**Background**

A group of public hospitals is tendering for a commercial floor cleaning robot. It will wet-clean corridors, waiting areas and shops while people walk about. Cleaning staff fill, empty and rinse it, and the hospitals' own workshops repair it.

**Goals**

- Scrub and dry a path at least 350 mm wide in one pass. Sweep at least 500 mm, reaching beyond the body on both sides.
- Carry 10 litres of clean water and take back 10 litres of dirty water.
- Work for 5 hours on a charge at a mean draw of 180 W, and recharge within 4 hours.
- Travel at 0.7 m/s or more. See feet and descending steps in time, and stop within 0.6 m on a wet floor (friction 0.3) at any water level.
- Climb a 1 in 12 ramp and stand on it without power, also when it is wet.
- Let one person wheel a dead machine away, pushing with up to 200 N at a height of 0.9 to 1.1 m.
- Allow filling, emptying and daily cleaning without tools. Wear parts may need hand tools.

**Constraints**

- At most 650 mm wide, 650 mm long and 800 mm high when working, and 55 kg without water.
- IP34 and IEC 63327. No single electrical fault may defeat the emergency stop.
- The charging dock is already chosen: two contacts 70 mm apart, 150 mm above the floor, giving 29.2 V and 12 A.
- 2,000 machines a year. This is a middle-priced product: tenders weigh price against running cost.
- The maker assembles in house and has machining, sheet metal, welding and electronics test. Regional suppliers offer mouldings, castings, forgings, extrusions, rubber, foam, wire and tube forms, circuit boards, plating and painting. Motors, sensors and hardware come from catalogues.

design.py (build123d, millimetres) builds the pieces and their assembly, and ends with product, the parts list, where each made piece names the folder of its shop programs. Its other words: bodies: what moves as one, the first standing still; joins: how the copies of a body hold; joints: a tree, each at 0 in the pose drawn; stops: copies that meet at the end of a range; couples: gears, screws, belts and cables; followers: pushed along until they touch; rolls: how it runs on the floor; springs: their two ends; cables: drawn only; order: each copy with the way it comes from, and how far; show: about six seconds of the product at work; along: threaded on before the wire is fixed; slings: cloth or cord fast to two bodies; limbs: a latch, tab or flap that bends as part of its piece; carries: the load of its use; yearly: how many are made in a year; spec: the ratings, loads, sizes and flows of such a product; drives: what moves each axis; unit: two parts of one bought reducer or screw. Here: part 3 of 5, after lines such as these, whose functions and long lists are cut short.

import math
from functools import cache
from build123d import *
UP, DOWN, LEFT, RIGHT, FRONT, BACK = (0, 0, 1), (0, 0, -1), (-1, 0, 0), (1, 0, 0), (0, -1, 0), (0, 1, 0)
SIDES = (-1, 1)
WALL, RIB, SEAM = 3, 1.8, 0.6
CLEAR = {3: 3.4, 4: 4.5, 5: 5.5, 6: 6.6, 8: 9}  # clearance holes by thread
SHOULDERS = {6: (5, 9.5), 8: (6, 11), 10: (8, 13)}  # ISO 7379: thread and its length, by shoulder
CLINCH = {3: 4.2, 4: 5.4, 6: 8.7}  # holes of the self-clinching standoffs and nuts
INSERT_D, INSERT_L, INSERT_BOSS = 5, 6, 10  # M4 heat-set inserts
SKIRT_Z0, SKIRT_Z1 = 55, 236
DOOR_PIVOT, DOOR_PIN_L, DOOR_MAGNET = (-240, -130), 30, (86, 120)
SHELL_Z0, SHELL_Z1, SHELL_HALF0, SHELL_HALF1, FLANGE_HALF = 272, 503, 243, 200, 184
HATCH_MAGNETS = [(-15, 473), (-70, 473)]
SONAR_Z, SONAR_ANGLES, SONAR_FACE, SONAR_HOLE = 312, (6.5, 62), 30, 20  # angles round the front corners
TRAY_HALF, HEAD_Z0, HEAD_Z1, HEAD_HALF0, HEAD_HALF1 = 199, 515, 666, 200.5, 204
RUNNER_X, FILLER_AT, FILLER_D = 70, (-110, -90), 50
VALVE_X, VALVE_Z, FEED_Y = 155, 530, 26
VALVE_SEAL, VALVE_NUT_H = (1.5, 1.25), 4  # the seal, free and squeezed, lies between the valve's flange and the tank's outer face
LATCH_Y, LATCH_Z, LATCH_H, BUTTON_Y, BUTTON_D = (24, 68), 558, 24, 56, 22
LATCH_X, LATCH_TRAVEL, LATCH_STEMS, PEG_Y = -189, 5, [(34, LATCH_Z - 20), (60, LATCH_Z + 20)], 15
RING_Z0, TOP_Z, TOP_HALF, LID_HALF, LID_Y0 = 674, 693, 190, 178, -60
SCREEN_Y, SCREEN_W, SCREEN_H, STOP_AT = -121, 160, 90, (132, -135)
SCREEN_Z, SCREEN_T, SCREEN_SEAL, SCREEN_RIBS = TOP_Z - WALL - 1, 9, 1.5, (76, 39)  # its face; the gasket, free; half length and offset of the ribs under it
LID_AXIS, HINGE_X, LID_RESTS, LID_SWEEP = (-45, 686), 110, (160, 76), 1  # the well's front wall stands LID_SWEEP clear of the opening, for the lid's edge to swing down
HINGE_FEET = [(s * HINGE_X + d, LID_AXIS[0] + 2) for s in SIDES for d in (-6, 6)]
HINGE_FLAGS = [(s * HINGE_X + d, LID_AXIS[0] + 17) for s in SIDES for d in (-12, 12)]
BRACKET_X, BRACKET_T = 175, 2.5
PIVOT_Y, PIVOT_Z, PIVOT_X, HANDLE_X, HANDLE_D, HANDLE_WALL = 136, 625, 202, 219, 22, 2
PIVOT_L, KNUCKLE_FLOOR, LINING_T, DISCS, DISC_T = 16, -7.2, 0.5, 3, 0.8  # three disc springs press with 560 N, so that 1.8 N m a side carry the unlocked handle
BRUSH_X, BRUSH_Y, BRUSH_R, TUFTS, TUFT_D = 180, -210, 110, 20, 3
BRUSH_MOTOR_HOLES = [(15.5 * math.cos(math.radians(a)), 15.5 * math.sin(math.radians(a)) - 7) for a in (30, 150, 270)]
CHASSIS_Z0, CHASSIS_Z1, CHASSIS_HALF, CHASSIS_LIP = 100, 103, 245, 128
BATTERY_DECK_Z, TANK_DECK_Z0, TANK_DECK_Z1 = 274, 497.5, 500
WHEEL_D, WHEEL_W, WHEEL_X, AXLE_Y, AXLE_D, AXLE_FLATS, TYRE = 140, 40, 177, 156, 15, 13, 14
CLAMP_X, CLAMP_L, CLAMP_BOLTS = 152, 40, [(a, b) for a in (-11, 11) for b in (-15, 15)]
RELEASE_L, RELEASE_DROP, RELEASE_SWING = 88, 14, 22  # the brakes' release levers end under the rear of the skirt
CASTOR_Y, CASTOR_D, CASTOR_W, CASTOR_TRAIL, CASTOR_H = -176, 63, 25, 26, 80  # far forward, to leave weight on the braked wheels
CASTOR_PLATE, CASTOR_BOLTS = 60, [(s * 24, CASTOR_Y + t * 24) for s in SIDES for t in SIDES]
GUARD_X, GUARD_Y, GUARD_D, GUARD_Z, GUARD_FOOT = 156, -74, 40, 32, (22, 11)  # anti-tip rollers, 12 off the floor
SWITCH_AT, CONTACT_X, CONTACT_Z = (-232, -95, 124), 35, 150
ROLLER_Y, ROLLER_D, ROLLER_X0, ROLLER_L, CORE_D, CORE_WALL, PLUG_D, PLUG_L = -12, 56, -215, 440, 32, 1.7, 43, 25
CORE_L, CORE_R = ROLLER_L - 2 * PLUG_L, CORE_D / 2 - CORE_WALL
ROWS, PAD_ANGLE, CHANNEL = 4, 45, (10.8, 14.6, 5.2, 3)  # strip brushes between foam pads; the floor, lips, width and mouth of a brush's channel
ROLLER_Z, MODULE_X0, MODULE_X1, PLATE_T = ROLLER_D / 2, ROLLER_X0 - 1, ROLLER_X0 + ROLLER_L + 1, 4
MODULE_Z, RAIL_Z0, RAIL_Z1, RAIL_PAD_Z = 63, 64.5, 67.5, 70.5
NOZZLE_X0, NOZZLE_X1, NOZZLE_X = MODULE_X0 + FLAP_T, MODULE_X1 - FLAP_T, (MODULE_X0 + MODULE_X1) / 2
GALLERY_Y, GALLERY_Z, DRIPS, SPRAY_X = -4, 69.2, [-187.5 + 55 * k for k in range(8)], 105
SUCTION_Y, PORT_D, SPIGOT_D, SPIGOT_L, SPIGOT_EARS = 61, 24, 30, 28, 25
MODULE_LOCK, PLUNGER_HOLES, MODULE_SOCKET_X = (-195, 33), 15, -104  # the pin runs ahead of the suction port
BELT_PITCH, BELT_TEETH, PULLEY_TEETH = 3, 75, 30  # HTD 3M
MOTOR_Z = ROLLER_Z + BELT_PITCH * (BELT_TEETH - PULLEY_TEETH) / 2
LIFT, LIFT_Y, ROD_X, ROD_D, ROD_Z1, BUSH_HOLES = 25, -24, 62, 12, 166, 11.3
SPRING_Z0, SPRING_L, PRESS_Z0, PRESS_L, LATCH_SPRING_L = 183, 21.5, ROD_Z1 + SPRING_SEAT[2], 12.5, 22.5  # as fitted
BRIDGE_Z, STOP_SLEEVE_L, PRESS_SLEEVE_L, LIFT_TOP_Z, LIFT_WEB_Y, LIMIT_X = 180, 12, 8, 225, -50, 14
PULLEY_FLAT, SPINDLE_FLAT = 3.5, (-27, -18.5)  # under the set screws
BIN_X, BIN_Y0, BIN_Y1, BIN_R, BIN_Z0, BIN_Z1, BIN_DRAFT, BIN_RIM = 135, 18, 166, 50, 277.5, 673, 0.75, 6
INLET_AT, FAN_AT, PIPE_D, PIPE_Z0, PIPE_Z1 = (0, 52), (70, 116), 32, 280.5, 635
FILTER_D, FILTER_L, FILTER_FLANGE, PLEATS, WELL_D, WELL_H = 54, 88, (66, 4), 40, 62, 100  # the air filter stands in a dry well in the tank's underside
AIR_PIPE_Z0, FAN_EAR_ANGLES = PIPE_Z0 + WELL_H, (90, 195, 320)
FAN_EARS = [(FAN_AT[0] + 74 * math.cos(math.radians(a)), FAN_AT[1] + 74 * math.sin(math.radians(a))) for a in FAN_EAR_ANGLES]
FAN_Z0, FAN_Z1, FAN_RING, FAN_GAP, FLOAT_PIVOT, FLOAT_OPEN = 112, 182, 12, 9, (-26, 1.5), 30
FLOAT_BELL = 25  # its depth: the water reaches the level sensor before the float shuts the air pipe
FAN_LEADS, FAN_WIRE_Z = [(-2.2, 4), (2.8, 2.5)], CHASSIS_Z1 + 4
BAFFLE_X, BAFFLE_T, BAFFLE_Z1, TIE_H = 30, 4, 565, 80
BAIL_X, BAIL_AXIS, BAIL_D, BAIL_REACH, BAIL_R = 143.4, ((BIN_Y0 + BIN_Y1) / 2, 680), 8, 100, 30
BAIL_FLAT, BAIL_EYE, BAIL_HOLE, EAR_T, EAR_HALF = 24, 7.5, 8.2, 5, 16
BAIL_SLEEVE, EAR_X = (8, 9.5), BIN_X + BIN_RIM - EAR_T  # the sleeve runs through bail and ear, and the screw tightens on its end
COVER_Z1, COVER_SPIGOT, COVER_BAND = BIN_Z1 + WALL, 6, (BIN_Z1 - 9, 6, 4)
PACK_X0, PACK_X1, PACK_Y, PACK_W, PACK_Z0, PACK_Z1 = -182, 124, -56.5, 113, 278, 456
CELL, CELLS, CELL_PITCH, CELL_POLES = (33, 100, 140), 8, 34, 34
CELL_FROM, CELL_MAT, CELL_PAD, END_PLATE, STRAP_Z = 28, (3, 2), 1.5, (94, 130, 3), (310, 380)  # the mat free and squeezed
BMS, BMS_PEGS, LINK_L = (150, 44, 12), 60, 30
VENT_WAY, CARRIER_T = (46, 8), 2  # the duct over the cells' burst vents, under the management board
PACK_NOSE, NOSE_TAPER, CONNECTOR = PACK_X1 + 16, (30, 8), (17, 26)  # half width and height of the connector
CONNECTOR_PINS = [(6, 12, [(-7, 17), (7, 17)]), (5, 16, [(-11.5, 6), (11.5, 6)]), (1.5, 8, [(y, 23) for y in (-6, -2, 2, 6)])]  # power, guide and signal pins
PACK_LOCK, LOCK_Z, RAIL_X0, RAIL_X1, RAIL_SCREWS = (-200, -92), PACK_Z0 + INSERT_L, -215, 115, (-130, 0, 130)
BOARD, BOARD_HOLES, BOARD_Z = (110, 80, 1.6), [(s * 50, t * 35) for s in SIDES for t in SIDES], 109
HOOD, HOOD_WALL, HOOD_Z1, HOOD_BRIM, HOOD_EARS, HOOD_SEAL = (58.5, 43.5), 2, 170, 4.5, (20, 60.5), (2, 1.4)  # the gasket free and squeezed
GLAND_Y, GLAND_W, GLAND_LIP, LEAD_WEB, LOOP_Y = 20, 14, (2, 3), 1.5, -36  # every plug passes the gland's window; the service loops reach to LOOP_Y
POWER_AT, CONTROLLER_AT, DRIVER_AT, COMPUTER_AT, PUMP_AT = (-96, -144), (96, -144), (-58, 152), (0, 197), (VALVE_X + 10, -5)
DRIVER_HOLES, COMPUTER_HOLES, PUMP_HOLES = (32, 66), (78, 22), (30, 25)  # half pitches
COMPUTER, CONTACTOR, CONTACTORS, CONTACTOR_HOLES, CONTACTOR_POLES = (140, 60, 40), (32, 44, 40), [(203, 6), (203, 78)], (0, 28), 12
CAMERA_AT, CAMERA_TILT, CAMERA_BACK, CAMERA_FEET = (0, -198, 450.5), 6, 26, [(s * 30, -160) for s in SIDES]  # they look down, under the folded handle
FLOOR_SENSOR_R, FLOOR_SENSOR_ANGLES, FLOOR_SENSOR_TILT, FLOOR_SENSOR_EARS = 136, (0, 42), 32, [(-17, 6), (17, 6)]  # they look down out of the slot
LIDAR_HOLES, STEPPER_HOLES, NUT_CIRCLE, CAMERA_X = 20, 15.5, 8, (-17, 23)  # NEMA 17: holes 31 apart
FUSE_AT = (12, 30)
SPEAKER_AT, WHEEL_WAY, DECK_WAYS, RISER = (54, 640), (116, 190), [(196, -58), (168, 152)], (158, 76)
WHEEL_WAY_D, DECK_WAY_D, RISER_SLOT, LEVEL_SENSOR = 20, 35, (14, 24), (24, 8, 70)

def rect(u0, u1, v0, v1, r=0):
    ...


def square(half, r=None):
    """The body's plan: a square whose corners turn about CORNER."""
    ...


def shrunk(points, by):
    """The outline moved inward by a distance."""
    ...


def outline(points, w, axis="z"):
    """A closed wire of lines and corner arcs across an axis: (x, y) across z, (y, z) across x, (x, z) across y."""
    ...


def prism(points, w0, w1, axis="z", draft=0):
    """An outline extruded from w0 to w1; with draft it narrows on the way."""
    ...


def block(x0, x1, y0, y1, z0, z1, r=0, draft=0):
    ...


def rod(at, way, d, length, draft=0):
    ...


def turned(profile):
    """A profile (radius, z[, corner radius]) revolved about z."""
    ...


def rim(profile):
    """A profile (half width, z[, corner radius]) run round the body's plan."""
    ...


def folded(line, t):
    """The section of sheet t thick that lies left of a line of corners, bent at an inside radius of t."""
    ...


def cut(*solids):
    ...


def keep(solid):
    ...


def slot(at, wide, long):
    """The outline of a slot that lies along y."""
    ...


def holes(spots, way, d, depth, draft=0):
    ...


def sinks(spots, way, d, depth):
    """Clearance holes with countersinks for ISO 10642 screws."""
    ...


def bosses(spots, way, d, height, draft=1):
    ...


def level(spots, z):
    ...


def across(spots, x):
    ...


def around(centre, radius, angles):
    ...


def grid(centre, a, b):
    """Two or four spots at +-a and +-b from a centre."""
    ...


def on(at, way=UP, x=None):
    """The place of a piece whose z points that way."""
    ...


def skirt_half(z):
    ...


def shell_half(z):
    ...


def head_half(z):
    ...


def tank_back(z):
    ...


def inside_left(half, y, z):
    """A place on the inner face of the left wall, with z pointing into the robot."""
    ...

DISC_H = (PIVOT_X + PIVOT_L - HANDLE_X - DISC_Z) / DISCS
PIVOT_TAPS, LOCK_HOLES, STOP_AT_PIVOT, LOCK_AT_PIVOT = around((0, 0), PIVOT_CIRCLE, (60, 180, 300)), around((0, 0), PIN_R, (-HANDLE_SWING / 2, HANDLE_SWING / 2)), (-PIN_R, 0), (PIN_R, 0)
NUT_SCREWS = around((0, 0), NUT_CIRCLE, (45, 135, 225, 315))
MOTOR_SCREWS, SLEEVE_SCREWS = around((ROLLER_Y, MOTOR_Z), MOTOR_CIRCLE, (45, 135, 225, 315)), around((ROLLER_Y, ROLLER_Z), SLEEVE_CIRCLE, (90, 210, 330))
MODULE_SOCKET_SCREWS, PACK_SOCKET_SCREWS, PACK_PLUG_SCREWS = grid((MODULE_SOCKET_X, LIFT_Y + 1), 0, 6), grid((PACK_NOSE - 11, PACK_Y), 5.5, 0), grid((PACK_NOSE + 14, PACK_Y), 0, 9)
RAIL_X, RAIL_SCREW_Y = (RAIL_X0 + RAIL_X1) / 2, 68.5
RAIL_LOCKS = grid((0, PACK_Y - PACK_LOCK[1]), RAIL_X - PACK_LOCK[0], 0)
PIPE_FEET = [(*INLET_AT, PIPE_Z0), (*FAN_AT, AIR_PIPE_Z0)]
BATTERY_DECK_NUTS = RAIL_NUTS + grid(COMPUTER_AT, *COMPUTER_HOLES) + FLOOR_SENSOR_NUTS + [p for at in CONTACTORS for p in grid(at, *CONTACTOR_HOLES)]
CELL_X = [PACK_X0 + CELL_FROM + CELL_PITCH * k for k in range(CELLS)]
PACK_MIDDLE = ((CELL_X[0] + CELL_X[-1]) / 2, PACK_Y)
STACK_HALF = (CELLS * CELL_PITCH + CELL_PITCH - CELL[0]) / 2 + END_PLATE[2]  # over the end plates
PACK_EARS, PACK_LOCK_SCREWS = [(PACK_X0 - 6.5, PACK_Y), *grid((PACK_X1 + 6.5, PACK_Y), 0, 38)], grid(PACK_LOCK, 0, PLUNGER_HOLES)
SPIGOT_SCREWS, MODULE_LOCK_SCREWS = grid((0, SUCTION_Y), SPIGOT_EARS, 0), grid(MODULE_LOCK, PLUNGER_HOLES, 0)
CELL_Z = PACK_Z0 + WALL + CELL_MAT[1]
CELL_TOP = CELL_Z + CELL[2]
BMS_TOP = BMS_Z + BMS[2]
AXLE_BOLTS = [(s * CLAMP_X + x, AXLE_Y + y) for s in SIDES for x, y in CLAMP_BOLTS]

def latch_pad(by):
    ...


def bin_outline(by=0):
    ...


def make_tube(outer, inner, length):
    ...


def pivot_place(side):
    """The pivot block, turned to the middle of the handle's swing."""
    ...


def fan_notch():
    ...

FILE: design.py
def make_fan_housing():
    z0, z1, r = CHASSIS_Z1, FAN_Z1 + FAN_GAP, SPIGOT_D / 2
    with BuildPart() as housing:  # leads the exhaust past the foam liner and down through the chassis
        add(turned([(0, z0), (67, z0), (65.4, z1 + WALL, 6), (r + 0.15, z1 + WALL), (r - 0.1, z1 + SPIGOT_L), (r - 1, z1 + SPIGOT_L + 1), (0, z1 + SPIGOT_L + 1)]))
        add([Rot(0, 0, a) * block(60, 80, -6, 6, z0, z0 + WALL, 5) for a in FAN_EAR_ANGLES])
        cut(turned([(0, z0), (64.2, z0), (62.7, z1, 3), (PORT_D / 2 + 0.3, z1), (PORT_D / 2, z1 + SPIGOT_L + 1), (0, z1 + SPIGOT_L + 1)]))
        holes([(x - FAN_AT[0], y - FAN_AT[1], z0) for x, y in FAN_EARS], UP, CLEAR[4], WALL)
        cut(prism(fan_notch(), -70, -60, "y"))  # for the cables
    return housing.part


def make_fan_ring():
    return make_tube(76, 50, FAN_RING)


def make_fan_liner():
    return make_tube(127, 115, 64)


def bin_body(inset, z0, z1):
    return Solid.make_loft([outline(bin_outline(inset + (BIN_Z1 - z) * math.tan(math.radians(BIN_DRAFT))), z) for z in (z0, z1)], ruled=True)


def make_dirty_tank(drilled=True):
    y, z = BAIL_AXIS
    with BuildPart() as tank:  # 10 litres below the float
        add(bin_body(0, BIN_Z0, BIN_Z1))
        fillet(tank.edges().group_by(Axis.Z)[0], 5)
        add(prism(bin_outline(-BIN_RIM), BIN_Z1, BIN_Z1 - WALL))
        room = bin_body(WALL, PIPE_Z0, BIN_Z1 + 1)
        cut(room.fillet(2, room.edges().group_by(Axis.Z)[0]))
        cut(prism(bin_outline(WALL - 1), BIN_Z1, BIN_Z1 - 2.5, draft=25))  # leads the cover's gasket in
        add([block(x - 10, x + 10, at - 1, at + 1, BIN_Z0, BATTERY_DECK_Z, draft=1) for x in (-100, 100) for at in (35, 150)])  # feet
        add([block(s * (BAFFLE_X - BAFFLE_T / 2 - 2.3), s * (BAFFLE_X - BAFFLE_T / 2 - 0.3), y - 20, y + 20, PIPE_Z0, PIPE_Z0 + 6, draft=1) for s in SIDES])  # locate the baffles
        for s in SIDES:  # ears of the bail
            ear = prism([(y - EAR_HALF, BIN_Z1), (y + EAR_HALF, BIN_Z1), (y + 8, z + 9, 7), (y - 8, z + 9, 7)], s * EAR_X, s * (EAR_X + EAR_T), "x")
            add(ear & block(s * EAR_X, s * (EAR_X + EAR_T), y - 20, y + 20, BIN_Z1, z + 9, draft=0.6))
            if drilled:
                holes([(s * EAR_X, y, z)], (s, 0, 0), BAIL_SLEEVE[0], EAR_T)
        (seat, deep), r = FILTER_FLANGE, WELL_D / 2
        add(Pos(*FAN_AT, PIPE_Z0) * turned([(0, 0), (seat / 2 + WALL, 0), (seat / 2 + WALL - 0.1, deep, 1), (r + WALL, deep, 0.5), (r + WALL - 1.3, WELL_H, 5), (0, WELL_H)]))
        cut(Pos(*FAN_AT, BIN_Z0) * turned([(0, 0), (seat / 2, 0), (seat / 2 - 0.05, deep), (r, deep), (r - 1.3, WELL_H, 2), (0, WELL_H)]))  # the filter's well
        for at in PIPE_FEET:
            bosses([at], UP, PIPE_D + 5, 15)
            holes([Vector(at) + Vector(0, 0, 15)], DOWN, PIPE_D + 0.3, 15, 0.55)
            holes([at], DOWN, PORT_D, WALL)
    return tank.part


def make_bail():
    (y, z), d = BAIL_AXIS, BAIL_D
    flat_to = y + BAIL_EYE - BAIL_FLAT
    round_from = flat_to - 1.2 * d
    with BuildPart() as bail:  # folds forward under the lid
        with BuildLine() as path:
            FilletPolyline((-BAIL_X, round_from, z), (-BAIL_X, y - BAIL_REACH, z), (BAIL_X, y - BAIL_REACH, z), (BAIL_X, round_from, z), radius=BAIL_R)
        with BuildSketch(Plane((-BAIL_X, round_from, z), z_dir=FRONT)):
            Circle(d / 2)
        sweep(path=path.line)
        for x in (-BAIL_X, BAIL_X):  # its ends are pressed flat
            flat = rect(x - 0.2 * d, x + 0.2 * d, z - 0.98 * d, z + 0.98 * d, 0.1)
            add(prism(flat, y + BAIL_EYE, flat_to, "y"))
            add(Solid.make_loft([outline(flat, flat_to, "y"), outline(rect(x - d / 2, x + d / 2, z - d / 2, z + d / 2, d / 2 - 0.01), round_from, "y")], ruled=True))
        holes([(-BAIL_X - d, y, z)], RIGHT, BAIL_HOLE, 2 * (BAIL_X + d))
    return bail.part


def make_baffle():
    z0, z1, notch = PIPE_Z0, BAFFLE_Z1, 18
    wall = lambda z: WALL + 0.4 + (BIN_Z1 - z) * math.tan(math.radians(BIN_DRAFT))
    front, back = ([(y + s * (wall(z0) + notch), z0), (y + s * wall(z0 + notch), z0 + notch), (y + s * wall(z1), z1)] for y, s in ((BIN_Y0, 1), (BIN_Y1, -1)))
    with BuildPart() as baffle:  # props the tank's long walls against the vacuum; water passes its lower corners
        add(prism(back + front[::-1], -BAFFLE_T / 2, BAFFLE_T / 2, "x"))
    return baffle.part


def make_baffle_tie():
    half = BAFFLE_X - BAFFLE_T / 2
    with BuildPart() as tie:  # joins the baffles into a cage, which lifts out for cleaning by this finger hole
        with BuildSketch():
            Rectangle(2 * half, TIE_H)
            with Locations((0, TIE_H / 2 - 25)):
                SlotOverall(44, 26, mode=Mode.SUBTRACT)
        extrude(amount=BAFFLE_T)
    return tie.part


def make_standpipe():
    return make_tube(PIPE_D, PIPE_D - 4, PIPE_Z1 - PIPE_Z0)


def make_air_pipe():
    return make_tube(PIPE_D, PIPE_D - 4, PIPE_Z1 - AIR_PIPE_Z0)


def make_tank_cover():
    z, (x, y), ear = BIN_Z1, INLET_AT, EAR_X - 4.3
    with BuildPart() as cover:  # plugs into the tank, and seals sideways
        add(prism(bin_outline(-3), z, COVER_Z1))
        add(block(15, 55, BIN_Y0 - 11, BIN_Y0, z, COVER_Z1, 4))  # thumb tab
        cut(*[block(s * ear, s * (ear + 10), BAIL_AXIS[0] - EAR_HALF - 2, BAIL_AXIS[0] + EAR_HALF + 2, z, COVER_Z1, 1) for s in SIDES])
        add(prism(bin_outline(COVER_SPIGOT), z, z - 13, draft=0.6))
        cut(prism(bin_outline(COVER_SPIGOT + 2), z, z - 13, draft=-0.6))
        add([block(at - 1, at + 1, BIN_Y0, BIN_Y1, z, z - 12.5, draft=1) & prism(bin_outline(COVER_SPIGOT + 1), z, z - 13) for at in range(-110, 111, 44)])  # ribs against the vacuum
        curtain = [(x - 14, y - 23), (x + 23, y - 23, 18), (x + 23, y + 23, 18), (x - 14, y + 23), (x - 14, y + 20.8), (x + 20.8, y + 20.8, 15.8), (x + 20.8, y - 20.8, 15.8), (x - 14, y - 20.8)]
        add(prism(curtain, z, PIPE_Z1 - 5, draft=0.55))  # turns the spray into the basket, away from the air pipe
    return cover.part


def make_cover_gasket():
    with BuildPart() as gasket:
        add(prism(bin_outline(COVER_SPIGOT - COVER_BAND[2]), 0, COVER_BAND[1]))
        cut(prism(bin_outline(COVER_SPIGOT), 0, COVER_BAND[1]))
    return gasket.part


def make_debris_basket():
    z0, z1, r = -45, 24, PIPE_D / 2
    with BuildPart() as basket:  # hangs on the inlet pipe, whose top is its origin
        add(block(-100, 27, -26, 32, z1, z0, 12, 1))
        cut(block(-98, 25, -24, 30, z1, z0 + 2, 10, 1))
        add(turned([(0, z0), (r + 2.5, z0), (r + 2, 2), (0, 2)]))
        cut(turned([(0, z0), (r + 0.6, z0), (r + 0.15, 0), (r - 2, 0), (r - 2, 2), (0, 2)]))
        cut(*[block(x - 1.2, x + 1.2, y - 9, y + 9, z0, z0 + 2, 1.2) for x in range(-88, -25, 7) for y in (-8, 14)])
    return basket.part


def make_float_seat(drilled=True):
    (x, z), r, tilt = FLOAT_PIVOT, PIPE_D / 2, math.radians(FLOAT_OPEN)
    ledge = z - 10 * math.tan(tilt) - 1.5 / math.cos(tilt)
    with BuildPart() as seat:  # a taper fit on the air pipe; the flap shuts on z = 0
        add(turned([(0, -14), (r + 2.4, -14), (r + 2.6, ledge - 3), (r + 2.4, 0), (0, 0)]))
        add(block(x - 10, -10, -12, 12, ledge - 3, ledge))
        add([block(x - 5, x + 5, s * 10 - 1.5, s * 10 + 1.5, ledge, z + 5, draft=1) for s in SIDES])
        cut(turned([(0, -14), (r + 0.1, -14), (r - 0.05, -3), (r - 3, -3), (r - 3, 0), (0, 0)]))
        if drilled:
            holes([(x, -12, z)], BACK, 2.9, 24)
    return seat.part


def make_float():
    with BuildPart() as arm:  # turns about y; air caught in the bell lifts it
        with BuildSketch(Plane.XY.offset(-1.5)):
            with Locations((-FLOAT_PIVOT[0], 0)):
                Circle(17.5)
            with Locations((-50, 0)):
                Circle(20)
            with Locations((-10, 0)):
                Rectangle(60, 16)
        extrude(amount=3)
        add(Pos(-50, 0) * turned([(17.8, -1.5), (20, -1.5), (19.5, -FLOAT_BELL), (18.3, -FLOAT_BELL)]))
        add(rod((0, -8, 0), BACK, 7, 16))
        holes([(0, -8, 0)], BACK, 3.3, 16)
    return arm.part


def make_filler_bung():
    r = FILLER_D / 2
    with BuildPart() as bung:
        add(turned([(1, 0), (1, 2), (r + 5, 2, 1), (r + 5, 0), (r + 0.3, 0), (r + 0.1, -5), (r - 1, -7), (r - 3, -7), (r - 3.2, 0)]))  # its pinhole lets air in
        add(block(-12, 12, 6, 8.5, 2, 5.5, draft=1))
    return bung.part


def make_tank_latch():
    x, back, face = LATCH_X, LATCH_X + WALL, -200
    with BuildPart() as latch:
        add(prism(rect(PEG_Y - 4, 72, LATCH_Z - 25, LATCH_Z + 25, 4), x, back, "x"))
        add(prism(latch_pad(0.2), x, face, "x", 0.6))
        fillet(latch.edges().group_by(Axis.X)[0], 1.2)  # leads the pad back into the shell
        cut(prism(latch_pad(2.7), back, face + 2.5, "x", 0.6))
        bosses([(face + 2.5, sum(LATCH_Y) / 2, LATCH_Z)], RIGHT, 4.4, 5)  # locates the spring
        holes([(face, BUTTON_Y - BUTTON_D / 2 + 1.2, LATCH_Z)], RIGHT, 2.4, 0.7, 5)  # takes the button's gate mark
        add(Solid.make_loft([outline(rect(PEG_Y - back_off, PEG_Y + 2.6 - lean, LATCH_Z - 4 + lean, LATCH_Z + 4 - lean), at, "x") for at, back_off, lean in ((x, 4, 0), (x - 5.5, -1.5, 0.06))], ruled=True))  # peg with a lead-in
        bosses(across(LATCH_STEMS, back), RIGHT, 4.95, 23, 0.55)  # guides
        for y, z in LATCH_STEMS:
            bosses([(back, y + 8, z)], RIGHT, 4, -BRACKET_X - back - LATCH_TRAVEL)  # stops, pressed
            bosses([(x, y + 8, z)], LEFT, 4, head_half(z - 2) - WALL + x)  # stops, released
    return latch.part


def make_latch_spring():
    return make_tube(8, 6.6, LATCH_SPRING_L)


def make_latch_button():
    r = BUTTON_D / 2
    with BuildPart() as button:
        add(turned([(0, 5), (r - 0.1, 5, 1.2), (r, 0), (r - 2.2, 0), (r - 2.3, 2.5), (0, 2.5)]))
    return button.part

# ---- Battery

def make_battery_tray():
    z, half, (x, y), (long, narrow) = PACK_Z0 + WALL, PACK_W / 2 + 4, PACK_MIDDLE, NOSE_TAPER
    side = [(PACK_X0 - 46, half, 6), (PACK_NOSE - long, half, 20), (PACK_NOSE, half - narrow, 6)]
    with BuildPart() as tray:
        add(prism([(u, y - v, r) for u, v, r in side] + [(u, y + v, r) for u, v, r in side[::-1]], PACK_Z0, z))  # its tapered nose finds the rails
        add([block(CELL_X[0], CELL_X[-1], y + s * (CELL[1] / 2 + 0.2), y + s * (CELL[1] / 2 + 2.2), z, z + 12, draft=1) for s in SIDES])  # ribs round the cells
        add([block(x + s * (STACK_HALF + 0.2), x + s * (STACK_HALF + 2.2), y - 40, y + 40, z, z + 12, draft=1) for s in SIDES])
        cut(block(PACK_X0 - 33, PACK_X0 - 14, y - 11, y + 50, PACK_Z0, z, 9))  # hand hole
        bosses(level([PACK_LOCK, *PACK_LOCK_SCREWS], z), UP, INSERT_BOSS, LOCK_Z - z)
        holes([(*PACK_LOCK, PACK_Z0)], UP, 6.5, INSERT_L)
        holes(level(PACK_LOCK_SCREWS, PACK_Z0), UP, INSERT_D, INSERT_L)
        sinks(level(PACK_EARS + PACK_SOCKET_SCREWS, PACK_Z0), UP, 4, WALL)
    return tray.part


def pack_body(inset):
    body = block(PACK_X0 + inset, PACK_X1 - inset, PACK_Y - PACK_W / 2 + inset, PACK_Y + PACK_W / 2 - inset, PACK_Z0 + WALL, PACK_Z1 - inset, 10 - inset, 1)
    return body.fillet(5 - inset, body.edges().group_by(Axis.Z)[-1])


def socket_notch(reach):
    z, (half, high) = PACK_Z0 + WALL, CONNECTOR
    return block(PACK_X1 - 8, PACK_X1 + reach, PACK_Y - half - 0.7, PACK_Y + half + 0.7, z, z + high + 0.3, draft=1)


def make_battery_cover():
    z = PACK_Z0 + WALL
    with BuildPart() as cover:
        add(pack_body(0))
        add([block(x - 7.5, x + 7.5, y - 7, y + 7, z, z + WALL, 3) for x, y in PACK_EARS])
        cut(pack_body(2.5))
        ribs = [block(x - 1.1, x + 1.1, PACK_Y + s * 44, PACK_Y + s * 55, PACK_Z1, CELL_TOP, draft=0.6) for x in CELL_X for s in SIDES]
        add([rib & pack_body(1) for rib in ribs])  # press the cells onto their mat
        bosses(level(grid(PACK_MIDDLE, BMS_PEGS, 0), PACK_Z1 - 2.5), DOWN, 5.6, PACK_Z1 - 2.6 - BMS_TOP)  # hold the management board
        bosses(level(grid(PACK_MIDDLE, BMS_PEGS, 0), BMS_TOP + 0.1), DOWN, 3.6, 4, 3)
        holes(level(PACK_EARS, z), UP, CLEAR[4], WALL)
        cut(socket_notch(8))
    return cover.part


def make_board_carrier():
    (wide, high), t, half = VENT_WAY, CARRIER_T, BMS[0] / 2 + 0.3
    with BuildPart() as carrier:  # insulates the management board from the cells, and leads the gas of a vent out at both ends
        add(block(-half - t, half + t, -wide / 2 - t, wide / 2 + t, high, high + t + 3, 2, 1))
        cut(block(-half, half, -BMS[1] / 2 - 0.3, BMS[1] / 2 + 0.3, high + t, high + t + 3, 2, -1))
        add([block(-half, half, s * wide / 2, s * (wide / 2 + t), high, 0, draft=1) for s in SIDES])
    return carrier.part


def make_sheet(a, b, thick):
    with BuildPart() as sheet:
        with BuildSketch():
            RectangleRounded(a, b, 3)
        extrude(amount=thick)
    return sheet.part


def make_cell_mat():
    return make_sheet(2 * STACK_HALF, CELL[1], CELL_MAT[0])


def make_cell_pad():
    return make_sheet(*END_PLATE[:2], CELL_PAD)


def make_end_plate():
    return make_sheet(*END_PLATE)


def make_busbar():
    with BuildPart() as bar:
        with BuildSketch():
            SlotCenterToCenter(CELL_PITCH, 15)
            with GridLocations(CELL_PITCH, 0, 2, 1):
                Circle(CLEAR[4] / 2, mode=Mode.SUBTRACT)
        extrude(amount=2)
    return bar.part


RAIL_SECTION = [(30, 0, 0.5), (73, 0, 0.5), (73, 4, 0.5), (63.5, 4, 0.5), (63.5, 10, 1), (58, 10, 0.5), (58, 7.5, 0.5), (61, 7.5, 0.4), (61, 4, 0.4), (30, 4, 0.5)]


def make_battery_rail():
    half = (RAIL_X1 - RAIL_X0) / 2
    with BuildPart() as rail:  # y is measured from the battery's middle
        add(prism(RAIL_SECTION, -half, half, "x"))
        keep(prism([(-half, 0), (half, 0), (half - 12, 12), (12 - half, 12)], 0, 80, "y"))  # sloping ends lead the tray in
        holes([(x, RAIL_SCREW_Y, 0) for x in RAIL_SCREWS], UP, CLEAR[4], 4)
        holes(level(RAIL_LOCKS, 0), UP, 6.2, 4)
    return rail.part


def make_screen_gasket():
    with BuildPart() as gasket:
        with BuildSketch():
            RectangleRounded(SCREEN_W + 9, SCREEN_H + 9, 3)
            RectangleRounded(SCREEN_W + 1, SCREEN_H + 1, 2, mode=Mode.SUBTRACT)
        extrude(amount=SCREEN_SEAL)
    return gasket.part


def make_board():
    with BuildPart() as board:
        with BuildSketch():
            Rectangle(*BOARD[:2])
            with Locations(*BOARD_HOLES):
                Circle(1.6, mode=Mode.SUBTRACT)
        extrude(amount=BOARD[2])
    return board.part


def make_power_board():
    with BuildPart() as board:
        add(make_board())
        holes([(*FUSE_AT, 0)], UP, 2.4, BOARD[2])  # the fuse holder's peg
    return board.part


def make_controller_board():
    return make_board()


# ---- Bought parts

@cache
def make_screw(standard):
    """ISO 7380, 10642 and 4026 screws, pan-head tapping screws, thumb screws and ISO 7379 shoulder screws."""
    kind, size = standard.split()
    d, length = map(float, size.lstrip("M").split("x"))
    r, tip = d / 2, [(d / 2, 0.5 - length), (d / 2 - 0.5, -length), (0, -length)]
    head = {"ISO7380": {3: 2.85, 4: 3.8, 5: 4.75, 6: 5.25, 8: 7}.get(d), "TAPPING": 3.3, "SHOULDER": {6: 5, 8: 6.5, 10: 8}.get(d)}.get(kind)
    top, thread = {"ISO7380": 0.55 * d, "TAPPING": 2.9, "THUMB": 7.5, "SHOULDER": length + 0.7 * d}.get(kind, 0), SHOULDERS.get(d, (0, 0))
    profile = {
        "ISO7380": lambda: [(0.4 * d, top), (head, 0.2 * d, 0.3 * d), (head, 0), (r, 0), *tip],
        "ISO10642": lambda: [(1.12 * d, 0), (r, -0.62 * d), *tip],
        "ISO4026": lambda: [(r, 0), *tip],
        "THUMB": lambda: [(6, top, 0.4), (6, 5, 0.4), (3, 5), (3, 0), (r, 0), *tip],
        "TAPPING": lambda: [(head, top, 1.5), (head, 0), (r, 0), (r, 2.8 - length), (0.35, -length), (0, -length)],
        "SHOULDER": lambda: [(head, top, 0.5), (head, length), (r - 0.02, length), (r - 0.02, 0), (0.38 * thread[0], 0), (0.38 * thread[0], -1), (thread[0] / 2, -1), (thread[0] / 2, -thread[1]), (0, -thread[1])],
    }[kind]()
    with BuildPart() as screw:
        add(turned([(0, top), *profile]))
        if kind != "THUMB":
            with BuildSketch(Plane.XY.offset(top)):
                if kind == "TAPPING":
                    Rectangle(3.6, 0.8)
                    Rectangle(0.8, 3.6)
                else:
                    RegularPolygon((0.25 if kind in ("ISO4026", "SHOULDER") else 0.31) * d, 6, major_radius=False)
            extrude(amount=-0.35 * d, mode=Mode.SUBTRACT)
    return screw.part


def make_hexagon(flats, height, bore):
    with BuildPart() as nut:
        with BuildSketch():
            RegularPolygon(flats / 2, 6, major_radius=False)
            Circle(bore / 2, mode=Mode.SUBTRACT)
        extrude(amount=height)
    return nut.part


def make_lock_nut(d, flats, hexagon, height):
    with BuildPart() as nut:
        add(make_hexagon(flats, hexagon, d))
        add(turned([(d / 2, hexagon), (0.47 * flats, hexagon), (0.4 * flats, height), (d / 2, height)]))
    return nut.part


def make_clinch_nut(d, outer, height):
    return make_round((d / 2, -0.9), (CLINCH[d] / 2, -0.9), (CLINCH[d] / 2, 0), (outer / 2, 0), (outer / 2, height), (d / 2, height))


def make_dowel(d, length):
    with BuildPart() as pin:
        add(turned([(0, 0), (0.4 * d, 0), (d / 2, 0.1 * d), (d / 2, length - 0.1 * d), (0.4 * d, length), (0, length)]))
    return pin.part


def make_round(*profile):
    with BuildPart() as part:
        add(turned(list(profile)))
    return part.part


def make_box_unit(size, r=3, ears=None, taps=(), tap=3, ear=2):
    """A cased unit that stands on z = 0, with a foot flange or tapped holes under it."""
    with BuildPart() as unit:
        with BuildSketch():
            RectangleRounded(*size[:2], r)
        extrude(amount=size[2])
        if ears:
            with BuildSketch():
                RectangleRounded(max(2 * ears[0] + 12, size[0]), max(2 * ears[1] + 12, size[1]), 3)
                with Locations(*grid((0, 0), *ears)):
                    Circle(CLEAR[tap] / 2, mode=Mode.SUBTRACT)
            extrude(amount=ear)
        if taps:
            holes(level(taps, 0), UP, tap, 7)
    return unit.part


def make_hub_stator():
    with BuildPart() as stator:  # z runs outward from the tyre's inner face
        add(turned([(3.5, -49), (AXLE_D / 2, -49), (AXLE_D / 2, -5), (10, -5), (10, 7), (WHEEL_D / 2 - TYRE - 4, 7), (WHEEL_D / 2 - TYRE - 4, WHEEL_W - 7), (0, WHEEL_W - 7), (0, -30), (3.5, -30)]))
        cut(*[block(-10, 10, s * AXLE_FLATS / 2, s * 10, -49, -5) for s in SIDES])
    return stator.part


def make_hub_rotor():
    r, w, bed = WHEEL_D / 2, WHEEL_W, WHEEL_D / 2 - TYRE
    return make_round((10.05, 0), (bed - 8, 0), (bed - 6, 2), (bed, 2), (bed, 0), (r, 0, 9), (r, w, 9), (bed, w), (bed, w - 2), (bed - 6, w - 2), (bed - 8, w), (0, w), (0, w - 6.5), (bed - 3.5, w - 6.5), (bed - 3.5, 6.5), (10.05, 6.5))


def make_release_lever():
    with BuildPart() as lever:  # turns on the stator's collar; pushed down, its cam holds the brake off and its switch bars driving
        with BuildSketch(Plane.XY.offset(-4)):
            Circle(17)
            with Locations((RELEASE_L / 2, 0)):
                Rectangle(RELEASE_L, 12)
            Circle(10.05, mode=Mode.SUBTRACT)
        extrude(amount=3)
        add(prism(rect(RELEASE_L - 14, RELEASE_L, -4, 20, 3), -2, 2, "y"))
    return lever.part


def make_castor_plate():
    with BuildPart() as plate:
        add(prism(square(CASTOR_PLATE / 2, 6), 0, -2.5))
        add(turned([(0, -2.5), (18, -2.5), (23, -6.8), (5, -6.8), (5, -14.2), (7.4, -14.2), (4.8, -16.6), (0, -16.6)]))
        holes([(x, y - CASTOR_Y, 0) for x, y in CASTOR_BOLTS], DOWN, 6.4, 2.5)
    return plate.part


def make_castor_fork():
    axle, half = CASTOR_D / 2 - CASTOR_H, CASTOR_W / 2 + 4
    with BuildPart() as fork:
        add(prism(folded([(half, axle - 12), (half, -11.5), (-half, -11.5), (-half, axle - 12)], 2), -30, 45, "y"))
        keep(prism([(-25, -11.5), (-25, -21, 6), (CASTOR_TRAIL - 6, axle - 11, 9), (CASTOR_TRAIL + 13, axle - 11, 10), (25, -11.5)], -20, 20, "x"))
        add(turned([(0, -11.5), (25, -11.5), (23, -7), (0, -7)]))
        holes([(0, 0, 0)], DOWN, 10.2, 15)
        add(on((0, CASTOR_TRAIL, axle), RIGHT) * turned([(0, -half - 1.8), (6, -half - 1.8, 1.5), (6, -half), (4, -half), (4, half), (6, half), (6, half + 1.8, 1.5), (0, half + 1.8)]))  # riveted axle
    return fork.part


def make_castor_wheel():
    r, w = CASTOR_D / 2, CASTOR_W / 2
    return make_round((4.1, -w - 1.8), (9, -w - 1.8), (9, -5), (r - 11, -5), (r - 8, -w), (r, -w, 3), (r, w, 3), (r - 8, w), (r - 11, 5), (9, 5), (9, w + 1.8), (4.1, w + 1.8))


def make_brush_motor():
    with BuildPart() as motor:  # the shaft stands 7 off the gearbox's middle
        add(Pos(0, -7) * turned([(0, 0), (18.5, 0), (18.5, -24), (17.25, -24), (17.25, -54.8, 2), (5, -54.8), (5, -57.3), (0, -57.3)]))
        bosses([(0, 0, 0)], UP, 12, 6, 0)
        add([block(s * 11 - 0.25, s * 11 + 0.25, -8.5, -5.5, -54.8, -60.8) for s in SIDES])
        holes([(0, 0, 6)], DOWN, 6.06, 12)
        holes(level(BRUSH_MOTOR_HOLES, 0), DOWN, 3, 4)
    return motor.part


def make_brush_shaft():
    with BuildPart() as shaft:
        add(rod((0, 0, -5.9), UP, 6, 26.9))
        cut(block(-3, 3, -2.5, -4, 9, 21))
        holes([(0, 0, 21)], DOWN, 3, 8)
    return shaft.part


def make_roller_motor():
    with BuildPart() as motor:  # the shaft points to +z; the plug is at the rear
        add(turned([(4.03, 2), (11, 2), (11, 0), (21, 0), (21, -42), (20.5, -42), (20.5, -44), (21, -44), (21, -104, 2), (0, -104), (0, -10), (4.03, -10)]))
        add([block(-16, -6, -5, 5, -104, -109), block(-16, -6, -5, 5, -109, -110, draft=45)])
        holes([(y - ROLLER_Y, z - MOTOR_Z, 0) for y, z in MOTOR_SCREWS], DOWN, 4, 8)
    return motor.part


def make_roller_motor_shaft():
    with BuildPart() as shaft:
        add(make_shaft(8, -9.9, 22))
        cut(block(PULLEY_FLAT, 5, -5, 5, 4, 22))
    return shaft.part


def make_module_socket():
    x, y = MODULE_SOCKET_X, LIFT_Y + 1
    with BuildPart() as socket:
        add(block(x - 7, x + 7, y - 11, y + 11, RAIL_PAD_Z, MOTOR_Z + 10, 2))
        mouth = rect(y - 5.3, y + 5.3, MOTOR_Z - 5.3, MOTOR_Z + 5.3)
        cut(prism(mouth, x - 7, x - 1, "x"), prism(shrunk(mouth, -2), x - 7, x - 5, "x", 45))  # its funnel centres the floating contacts
        holes(level(MODULE_SOCKET_SCREWS, RAIL_PAD_Z), UP, 4, 8)
    return socket.part


PULLEY_R = PULLEY_TEETH * BELT_PITCH / (2 * math.pi)


def make_pulley():
    with BuildPart() as pulley:
        with BuildSketch(Plane.XY.offset(8.7)):
            Circle(PULLEY_R - 0.38)
            with PolarLocations(PULLEY_R - 0.38, PULLEY_TEETH):
                SlotOverall(2.56, 1.9, mode=Mode.SUBTRACT)
        extrude(amount=10.3)
        bosses([(0, 0, 7.5), (0, 0, 19)], UP, 32, 1.2, 0)
        bosses([(0, 0, 0)], UP, 20, 7.5, 0)
        holes([(0, 0, 0)], UP, 8, 21)
        holes([(0, 0, 3.75)], RIGHT, 4, 10)
    return pulley.part


def make_belt():
    centres = MOTOR_Z - ROLLER_Z
    with BuildPart() as belt:  # teeth left off
        with BuildSketch():
            with Locations((0, centres / 2)):
                SlotCenterToCenter(centres, 2 * PULLEY_R + 1.6, rotation=90)
                SlotCenterToCenter(centres, 2 * PULLEY_R - 0.76, rotation=90, mode=Mode.SUBTRACT)
        extrude(amount=4.5, both=True)
    return belt.part


def make_stepper():
    with BuildPart() as motor:
        with BuildSketch():
            Rectangle(42.3, 42.3)
        extrude(amount=-34)
        chamfer(motor.edges().filter_by(Axis.Z), 4.5)
        bosses([(0, 0, 0)], UP, 22, 2, 0)
        holes([(0, 0, 2)], DOWN, 8.2, 9)
        holes(level(grid((0, 0), STEPPER_HOLES, STEPPER_HOLES), 0), DOWN, 3, 4.5)
    return motor.part


def make_lead_nut():
    with BuildPart() as nut:
        add(turned([(4.05, -5), (5.1, -5), (5.1, -3.5), (11, -3.5), (11, 0), (5.1, 0), (5.1, 10), (4.05, 10)]))
        holes(level(NUT_SCREWS, 0), DOWN, 3.5, 3.5)
    return nut.part


def make_linear_bush():
    with BuildPart() as bush:
        add(block(-16, 16, -16, 16, 0, 6, 4))
        bosses([(0, 0, 0)], UP, 21, 57, 0)
        holes([(0, 0, 0)], UP, ROD_D + 0.02, 57)
        holes(level(grid((0, 0), BUSH_HOLES, BUSH_HOLES), 0), UP, CLEAR[4], 6)
    return bush.part


def make_plunger_body():
    with BuildPart() as body:
        add(block(-20, 20, -9, 9, 0, 5, 6))
        bosses([(0, 0, 0)], UP, 14, 22, 0)
        cut(turned([(0, 0), (3.05, 0), (3.05, 3), (5, 3), (5, 12), (3.05, 12), (3.05, 22), (0, 22)]))
        holes(level(grid((0, 0), PLUNGER_HOLES, 0), 0), UP, CLEAR[4], 5)
    return body.part


def make_plunger_pin():
    return make_round((0, -9), (2.3, -9), (3, -8.3), (3, 3), (4.9, 3), (4.9, 6), (3, 6), (3, 22), (7, 22), (7, 28), (10, 31), (10, 36, 2), (0, 36))


def make_hinge_foot():
    with BuildPart() as foot:  # turns about x
        add(prism([(-4, HEAD_Z1 + WALL - LID_AXIS[1]), (7, HEAD_Z1 + WALL - LID_AXIS[1]), (7, -4), (3.5, -1), (3.5, 3.5, 3.4), (-3.5, 3.5, 3.4), (-3.5, -2), (-4, -4)], -10, 10, "x"))
        holes([(-10, 0, 0)], RIGHT, 4, 20)
        holes([(x - HINGE_X, y - LID_AXIS[0], HEAD_Z1 + WALL - LID_AXIS[1]) for x, y in HINGE_FEET[2:]], UP, 3, 7)
    return foot.part


def make_hinge_flag():
    with BuildPart() as flag:
        add(block(-17, 17, 9, 22, -6, -4, 2))
        add([prism([(-3.5, 3.5, 3), (-3.5, -3.5, 3), (9, -6), (12, -6), (12, -3), (3.5, 3.5, 3)], s * 10.2, s * 13.2, "x") for s in SIDES])
        bosses([(-11, 0, 0)], RIGHT, 4, 22, 0)
        holes([(x - HINGE_X, y - LID_AXIS[0], -6) for x, y in HINGE_FLAGS[2:]], UP, 3.9, 2)
    return flag.part


def make_lidar():
    with BuildPart() as lidar:
        add(block(-25, 25, -25, 25, 0, -24, 5))
        add(turned([(0, 0), (19.5, 0), (19.5, 8), (18.5, 10), (17.5, 33, 4), (0, 33)]))
        holes(level(grid((0, 0), LIDAR_HOLES, LIDAR_HOLES), 0), DOWN, 3, 7)
    return lidar.part


def make_camera(width, lenses):
    with BuildPart() as camera:
        add(make_box_unit((width, 16, 21), taps=grid((0, 0), 8, 0)))
        bosses([(x, 0, 21) for x in lenses], UP, 5, CAMERA_BACK - 21, 0)
    return camera.part


def make_floor_sensor():
    tilt = math.radians(FLOOR_SENSOR_TILT)
    with BuildPart() as sensor:  # it hangs through the deck, and looks toward -y and down
        add(prism([(7 * math.tan(tilt) - 2.5, -7), (14, -7), (14, 12), (-2.5, 12), (-2.5, 0)], -9, 9, "x"))
        add(block(-23, 23, 0, 12, 0, 4, 3))
        holes(level(FLOOR_SENSOR_EARS, 0), UP, CLEAR[4], 4)
    return sensor.part


def make_contactor():
    with BuildPart() as contactor:
        add(make_box_unit(CONTACTOR, 4, CONTACTOR_HOLES, tap=4, ear=4))
        bosses(level(grid((0, 0), 0, CONTACTOR_POLES), CONTACTOR[2]), UP, 14, 6, 0)
    return contactor.part


def make_sonar():
    r, neck = SONAR_FACE / 2, SONAR_HOLE / 2 - 0.1
    with BuildPart() as sonar:
        add(turned([(0, 1.8), (8, 1.8), (8, 1.2), (8.8, 1.2), (8.8, 1.8), (r, 1.8, 1), (r, 0), (neck, 0), (neck, -6), (8.5, -8), (8.5, -18), (0, -18)]))
        add([prism([(s * 8, -WALL - 0.1), (s * (neck + 0.6), -WALL - 0.1), (s * 8.8, -12), (s * 8, -12)], -2, 2, "x") for s in SIDES])  # its two spring catches
    return sonar.part


def make_screen():
    with BuildPart() as screen:
        add(block(-SCREEN_W / 2 - 4, SCREEN_W / 2 + 4, -SCREEN_H / 2 - 4, SCREEN_H / 2 + 4, 0, -2, 2))
        add(block(-SCREEN_W / 2, SCREEN_W / 2, -SCREEN_H / 2, SCREEN_H / 2, -2, -SCREEN_T))
    return screen.part


def make_led_strip():
    with BuildPart() as strip:
        add(rim([(197, 0), (198.5, 0), (198.5, 10), (197, 10)]))
    return strip.part


def make_speaker():
    with BuildPart() as speaker:
        add(turned([(0, 0), (11, 0), (11, 8), (18, 16), (18, 18), (16, 18), (6, 12), (0, 14)]))
        add(block(-20, 20, -20, 20, 16, 18, 4) - rod((0, 0, 16), UP, 35, 2))
    return speaker.part


def make_rocker():
    with BuildPart() as switch:
        add([block(-10.5, 10.5, -7.5, 7.5, 0, 2, 1), block(-9.55, 9.55, -6.45, 6.45, 0, -14)])
        add(prism([(-7.5, 2), (7.5, 2), (7.5, 5.5), (0, 3.2), (-7.5, 2.6)], -5, 5, "y"))
        add([prism([(s * 9.5, -3), (s * 10.1, -3), (s * 9.5, -8)], -3, 3, "y") for s in SIDES])
        add([block(x - 0.4, x + 0.4, -2.4, 2.4, -14, -21) for x in (-3.5, 3.5)])
    return switch.part


def make_fan():
    h = FAN_Z1 - FAN_Z0
    with BuildPart() as fan:
        add(turned([(0, -6), (25, -6), (25, 0), (40, 0), (40, 36), (48, 40), (48, h, 5), (25, h), (25, h + 6), (12, h + 6), (12, h - 18), (0, h - 18)]))
        cut(*[on((0, 0, h - 12), Vector(*p).normalized()) * rod((0, 0, 0), UP, 11, 50) for p in around((0, 0), 1, range(0, 360, 60))])
    return fan.part


def make_pump():
    ports = [(VALVE_X - PUMP_AT[0], y - PUMP_AT[1]) for y in (FEED_Y, GALLERY_Y)]
    with BuildPart() as pump:
        add(make_box_unit((46, 84, 45), 8, PUMP_HOLES, tap=4))
        bosses(level(ports, 45), UP, 15, 10, 0)
        holes(level(ports, 55), DOWN, 8, 10)
        holes(level(ports, 45), DOWN, 6, 15)
        holes([(*ports[1], 34)], BACK, 5, FEED_Y - GALLERY_Y)
    return pump.part


def make_tank_socket():
    with BuildPart() as socket:
        add(block(VALVE_X - 15, VALVE_X + 15, 11, FEED_Y + 10, HEAD_Z0, VALVE_Z + 10, 3))
        bosses([(VALVE_X, FEED_Y, HEAD_Z0)], DOWN, 14, 11, 0)
        holes([(VALVE_X, 11, VALVE_Z)], BACK, 10.05, 11)
        holes([(VALVE_X, 11, VALVE_Z)], BACK, 7, FEED_Y - 7)
        holes([(VALVE_X, FEED_Y, HEAD_Z0 - 11)], UP, 6, VALVE_Z - HEAD_Z0 + 11)
        holes([(VALVE_X, FEED_Y, HEAD_Z0 - 11)], UP, 8, 10)
        holes(level(grid((VALVE_X, FEED_Y - 6), 11, 0), HEAD_Z0), UP, 3, 6)
    return socket.part


def make_hose(outer, inner, points, radius):
    with BuildPart() as hose:
        with BuildLine() as path:
            FilletPolyline(*points, radius=radius)
        with BuildSketch(Plane(points[0], z_dir=UP)):
            Circle(outer / 2)
            Circle(inner / 2, mode=Mode.SUBTRACT)
        sweep(path=path.line)
    return hose.part


def make_hose_clip():
    with BuildPart() as clip:
        add(make_tube(36.6, 35, 9))
        add(block(-8, 8, 17.8, 25, 0, 9, 2))
    return clip.part


def make_management_board():
    with BuildPart() as board:
        add(make_box_unit(BMS))
        holes(level(grid((0, 0), BMS_PEGS, 0), BMS[2]), DOWN, 4, 6)
    return board.part


def make_cell():
    with BuildPart() as cell:
        add(make_box_unit(CELL))
        bosses(level(grid((0, 0), 0, CELL_POLES), CELL[2]), UP, 13, 4, 0)
        holes(level(grid((0, 0), 0, CELL_POLES), CELL[2] + 4), DOWN, 4, 8)
    return cell.part


def make_link_fuse():
    with BuildPart() as fuse:
        add([block(-5.5, LINK_L + 5.5, -6, 6, 0, 0.8, 2), block(LINK_L / 2 - 8, LINK_L / 2 + 8, -6, 6, -2.5, 5.5, 1)])
        holes([(0, 0, 0), (LINK_L, 0, 0)], UP, CLEAR[4], 0.8)
    return fuse.part


def connector_spots(spots):
    return [(PACK_NOSE, PACK_Y + y, PACK_Z0 + WALL + z) for y, z in spots]


def make_battery_plug():
    half, high = CONNECTOR
    with BuildPart() as plug:  # the dead side, on the robot; its long guide pins centre the floating contacts
        add(block(PACK_NOSE, PACK_NOSE + 24, PACK_Y - half, PACK_Y + half, BATTERY_DECK_Z, PACK_Z0 + WALL + high, 1))
        for d, length, spots in CONNECTOR_PINS:
            add([on(at, LEFT) * turned([(0, 0), (d / 2, 0), (d / 2, length - 0.6 * d), (0.2 * d, length), (0, length)]) for at in connector_spots(spots)])
        holes(level(PACK_PLUG_SCREWS, BATTERY_DECK_Z), UP, 4, 8)
    return plug.part


def make_battery_socket():
    z, (half, high) = PACK_Z0 + WALL, CONNECTOR
    with BuildPart() as socket:  # the live side, on the pack: its contacts lie deep in their holes
        add(block(PACK_X1 - 10, PACK_NOSE, PACK_Y - half, PACK_Y + half, z, z + high, 1))
        for d, length, spots in CONNECTOR_PINS:
            holes(connector_spots(spots), LEFT, d + 0.2, length + 1)
            holes(connector_spots(spots), LEFT, 1.5 * d, 0.3 * d, 45)
        holes(level(PACK_SOCKET_SCREWS, z), UP, 4, 9)
    return socket.part


def make_bail_sleeve():
    d, length = BAIL_SLEEVE
    return make_round((2.5, 0), (d / 2 - 0.4, 0), (d / 2, 0.4), (d / 2, length), (d / 2 + 2, length), (d / 2 + 2, length + 2), (2.5, length + 2))


def make_inline_plug(size):
    wide, thick, length = size
    with BuildPart() as plug:  # both halves, mated; it lies on y = 0, and its leads run along z
        add(block(-wide / 2, wide / 2, 0, thick, 0, 0.55 * length, 1.5))
        add(block(0.7 - wide / 2, wide / 2 - 0.7, 0.7, thick - 0.7, 0.55 * length, length, 1))
        add(prism([(thick - 0.7, 0.45 * length), (thick + 1, 0.45 * length), (thick + 2, 0.8 * length), (thick - 0.7, 0.8 * length)], -2, 2, "x"))  # latch
    return plug.part


def make_strap():
    band = rect(-STACK_HALF, STACK_HALF, -CELL[1] / 2, CELL[1] / 2, 3)
    with BuildPart() as strap:
        add(prism(shrunk(band, -0.8), 0, 16))
        cut(prism(band, 0, 16))
    return strap.part


def make_air_filter():
    (flange, foot), r = FILTER_FLANGE, FILTER_D / 2
    pleats = lambda tip: [around((0, 0), tip - 10.5 * (k % 2), [180 * k / PLEATS])[0] for k in range(2 * PLEATS)]
    with BuildPart() as cartridge:  # the air passes its pleats inward, at 0.13 m/s
        add(prism(pleats(r), foot, FILTER_L - WALL))
        cut(prism(pleats(r - 3), foot, FILTER_L - WALL))
        add(make_tube(flange + 0.4, PORT_D, foot))
        bosses([(0, 0, FILTER_L)], DOWN, FILTER_D + 0.6, WALL, 0)
    return cartridge.part


def make_strip_brush():
    (floor, lips, wide, mouth), r = CHANNEL, ROLLER_D / 2 - 0.1
    half = [(floor + 0.05, wide / 2 - 0.1, 0.6), (lips - 0.05, wide / 2 - 0.1, 0.6), (lips - 0.05, mouth / 2 - 0.2, 0), (CORE_D / 2, mouth / 2 - 0.2, 0), (r, 2, 0)]
    with BuildPart() as brush:
        add(prism(half + [(u, -v, corner) for u, v, corner in half[::-1]], 0, CORE_L, "x"))
    return brush.part


def make_fan_grommet():
    with BuildPart() as grommet:
        add(prism(fan_notch(), -69, -62, "y"))
        for x, d in FAN_LEADS:
            holes([(x, -69, FAN_WIRE_Z)], BACK, d, 7)
    return grommet.part


def make_disc_spring():
    return make_round((5.1, DISC_H - DISC_T), (10, 0), (10, DISC_T), (5.1, DISC_H))


def make_ring_terminal(stud):
    with BuildPart() as terminal:
        add([make_tube(stud + 6, stud + 0.4, 0.8), block(stud / 2 + 2, 12, -2.5, 2.5, 0, 0.8)])
        bosses([(11, 0, 2.5)], RIGHT, 4.9, 10.5, 0)
    return terminal.part


def make_stop_body():
    return make_round((6.55, 1), (9.5, 1), (9.5, 0), (8, 0), (8, -10), (7.5, -10), (7.5, -20), (0, -20), (0, -9), (7, -9), (7, -4), (6.55, -4))


def make_stop_head():
    return make_round((0, -6.5), (6.95, -6.5), (6.95, -4), (6.5, -4), (6.5, 3.5), (9, 3.5), (12, 15, 1.2), (0, 15))


def make_tank_valve():
    return make_round((3, -11), (6, -11), (6, 0), (9, 0), (9, 3), (5, 3), (5, 14), (4.2, 15), (3, 15))


def make_strainer():
    return make_round((3, 10), (4, 10), (4, 0), (7, 0), (7, 10), (11, 12, 3), (11, 40, 3), (7, 42), (7, 52), (4, 52), (4, 42), (3, 42))


def make_grommet(hole, bore, sheet, outer, lip):
    r, out = hole / 2, outer / 2
    return make_round((bore / 2, -sheet - lip), (r - 0.5, -sheet - lip), (r + 1.6, -sheet - 0.5), (r + 1.6, -sheet), (r, -sheet), (r, 0), (out, 0), (out, lip, 1), (bore / 2, lip, 0.5))


def make_oval_grommet():
    groove, sheet = slot((0, 0), *RISER_SLOT), TANK_DECK_Z1 - TANK_DECK_Z0 + BRACKET_T
    with BuildPart() as grommet:
        add([prism(groove, 0, sheet), prism(shrunk(groove, -1.8), 0, -1.5), prism(shrunk(groove, -1.8), sheet, sheet + 1.5)])
        cut(prism(shrunk(groove, 1.5), -1.5, sheet + 1.5))
    return grommet.part


def make_spray_fitting():
    return make_round((1.5, -3), (2.5, -3), (2.5, 0), (6, 0), (6, 20), (4, 20), (4, 8), (1.5, 8))


def make_shaft(d, z0, z1):
    return make_round((0, z0), (d / 2, z0), (d / 2, z1 - 0.5), (d / 2 - 0.5, z1), (0, z1))


# ---- Places

def standing(spots, way=UP):
    return [on(at, way) for at in spots]


def placed(piece, places):
    return [at * piece for at in places]


def on_roller(x, way=RIGHT):
    return on((x, ROLLER_Y, ROLLER_Z), way)


WHEELS = [on((s * WHEEL_X, AXLE_Y, WHEEL_D / 2), (s, 0, 0)) for s in SIDES]
CASTOR, CASTOR_AXLE = (0, CASTOR_Y, CASTOR_H), (0, CASTOR_Y + CASTOR_TRAIL, CASTOR_D / 2)
BRUSHES, RODS = grid((0, BRUSH_Y), BRUSH_X, 0), grid((0, LIFT_Y), ROD_X, 0)
KNUCKLES = [on((s * HANDLE_X, PIVOT_Y, PIVOT_Z), (s, 0, 0), FRONT) for s in SIDES]
LOCKS = [pivot_place(s) * Pos(LOCK_AT_PIVOT) for s in SIDES]
CORE, VALVE = Pos(ROLLER_X0 + PLUG_L, ROLLER_Y, ROLLER_Z), on((VALVE_X, tank_back(VALVE_Z) + VALVE_SEAL[1], VALVE_Z), BACK)
CONTACTS = [Rot(0, 0, -90) * inside_left(skirt_half, s * CONTACT_X, CONTACT_Z) for s in SIDES]
MAGNETS = [inside_left(skirt_half, *DOOR_MAGNET)] + [inside_left(shell_half, *at) for at in HATCH_MAGNETS]
ROLLER_MOTOR, STEPPER = on((MODULE_X0, ROLLER_Y, MOTOR_Z), LEFT), on((0, LIFT_Y, LIFT_TOP_Z), DOWN)
PULLEYS = [on((MODULE_X0 - PLATE_T - 1, ROLLER_Y, z), LEFT) for z in (ROLLER_Z, MOTOR_Z)]
BEARINGS = [on_roller(x) for x in (MODULE_X0, MODULE_X0 + 7, MODULE_X1 - 9)]
PLUNGERS = [Pos(*MODULE_LOCK, RAIL_Z1), Pos(*PACK_LOCK, LOCK_Z) * Rot(0, 0, 90)]
HINGES = [Pos(s * HINGE_X, *LID_AXIS) for s in SIDES]
FLOAT_AXIS, STOP_BUTTON = (FAN_AT[0] + FLOAT_PIVOT[0], FAN_AT[1], PIPE_Z1 + 3 + FLOAT_PIVOT[1]), (*STOP_AT, TOP_Z)
LATCH_SEAT, PORT_Z, PUMP_Z = (-BRACKET_X, sum(LATCH_Y) / 2, LATCH_Z), SHELL_Z0 - 8, CHASSIS_Z1 + 55
POLES, POLE_Z = [(x, PACK_Y + s * CELL_POLES) for x in CELL_X for s in SIDES], CELL_TOP + 4

END_POLES = [POLES[0], POLES[-2]]
LINK = on((*END_POLES[1], POLE_Z), UP, (-1, 1, 0))
TERMINALS = [on((*END_POLES[0], POLE_Z), UP, BACK), LINK * Pos(LINK_L, 0, 0.8) * Rot(0, 0, -90)]
GUARDS = [Pos(s * GUARD_X, GUARD_Y) * Rot(0, 0, 90 - 90 * s) for s in SIDES]
LEG_EYES = [at * Pos(0, 0, GUARD_Z) for at in GUARDS]
GUARD_AXLES = [at * on((3, 0, 0), RIGHT) for at in LEG_EYES]
BAIL_EARS = [on((s * EAR_X, *BAIL_AXIS), (s, 0, 0)) for s in SIDES]
SPIGOTS = [Pos(0, SUCTION_Y, RAIL_Z1), *standing(level([INLET_AT, FAN_AT], SHELL_Z0), DOWN)]
STACK_Z = CELL_Z + END_PLATE[1] / 2
STOP_PLUG_AT, CHARGER_PLUG_AT = on((BRACKET_X - BRACKET_T, 62, 545), UP), on((DRIVER_AT[0], 165, CHASSIS_Z1 + 32), FRONT)  # in reach through the dirty tank's well, and through the slot deck
AT = {
    "Axle clamp": [Pos(s * CLAMP_X, AXLE_Y, WHEEL_D / 2) * Rot(turn, 0, 0) for turn in (0, 180) for s in SIDES],
    "Axle nut": standing(level(AXLE_BOLTS, CHASSIS_Z1)),
    "Brake release lever": [at * Rot(0, 0, -s * RELEASE_DROP) for s, at in zip(SIDES, WHEELS)],
    "Deck nut": standing(level(BATTERY_DECK_NUTS, SHELL_Z0), DOWN),
    "Hood gasket": standing(level([POWER_AT, CONTROLLER_AT], CHASSIS_Z1)),
    **{name: [Pos(x, y + GLAND_Y, HOOD_Z1 - HOOD_WALL / 2) * Rot(turn, 0, 0) for turn in (0, 180)] for name, (x, y) in (("Power gland", POWER_AT), ("Controller gland", CONTROLLER_AT))},
    "End flap": [Pos(MODULE_X0, 0), Pos(NOZZLE_X1, 0)],
    "Castor nut": standing(level(CASTOR_BOLTS, CHASSIS_Z1)),
    "Castor spacer": standing(level(CASTOR_BOLTS, CASTOR_H)),
    "Roller pad": [CORE * Rot(360 * k / ROWS, 0, 0) for k in range(ROWS)],
    "Strip brush": [CORE * Rot(360 * (k + 0.5) / ROWS, 0, 0) for k in range(ROWS)],
    "Roller sleeve": [on_roller(ROLLER_X0), on_roller(ROLLER_X0 + ROLLER_L, LEFT)],
    "Cover nut": standing(level(PACK_EARS, PACK_Z0 + 2 * WALL)),
    "Spigot insert": [at * on((s * SPIGOT_EARS, 0, 0), DOWN) for at in SPIGOTS for s in SIDES],
    "Tray insert": standing(level(PACK_LOCK_SCREWS, LOCK_Z)),
    "Plunger nut": standing(level(MODULE_LOCK_SCREWS, RAIL_Z1 + 5)),
    "Grommet": standing(level(grid((0, WHEEL_WAY[1]), WHEEL_WAY[0], 0), CHASSIS_Z1)),
    "Deck grommet": standing(level(DECK_WAYS, SKIRT_Z1) + level(DECK_WAYS, BATTERY_DECK_Z)),
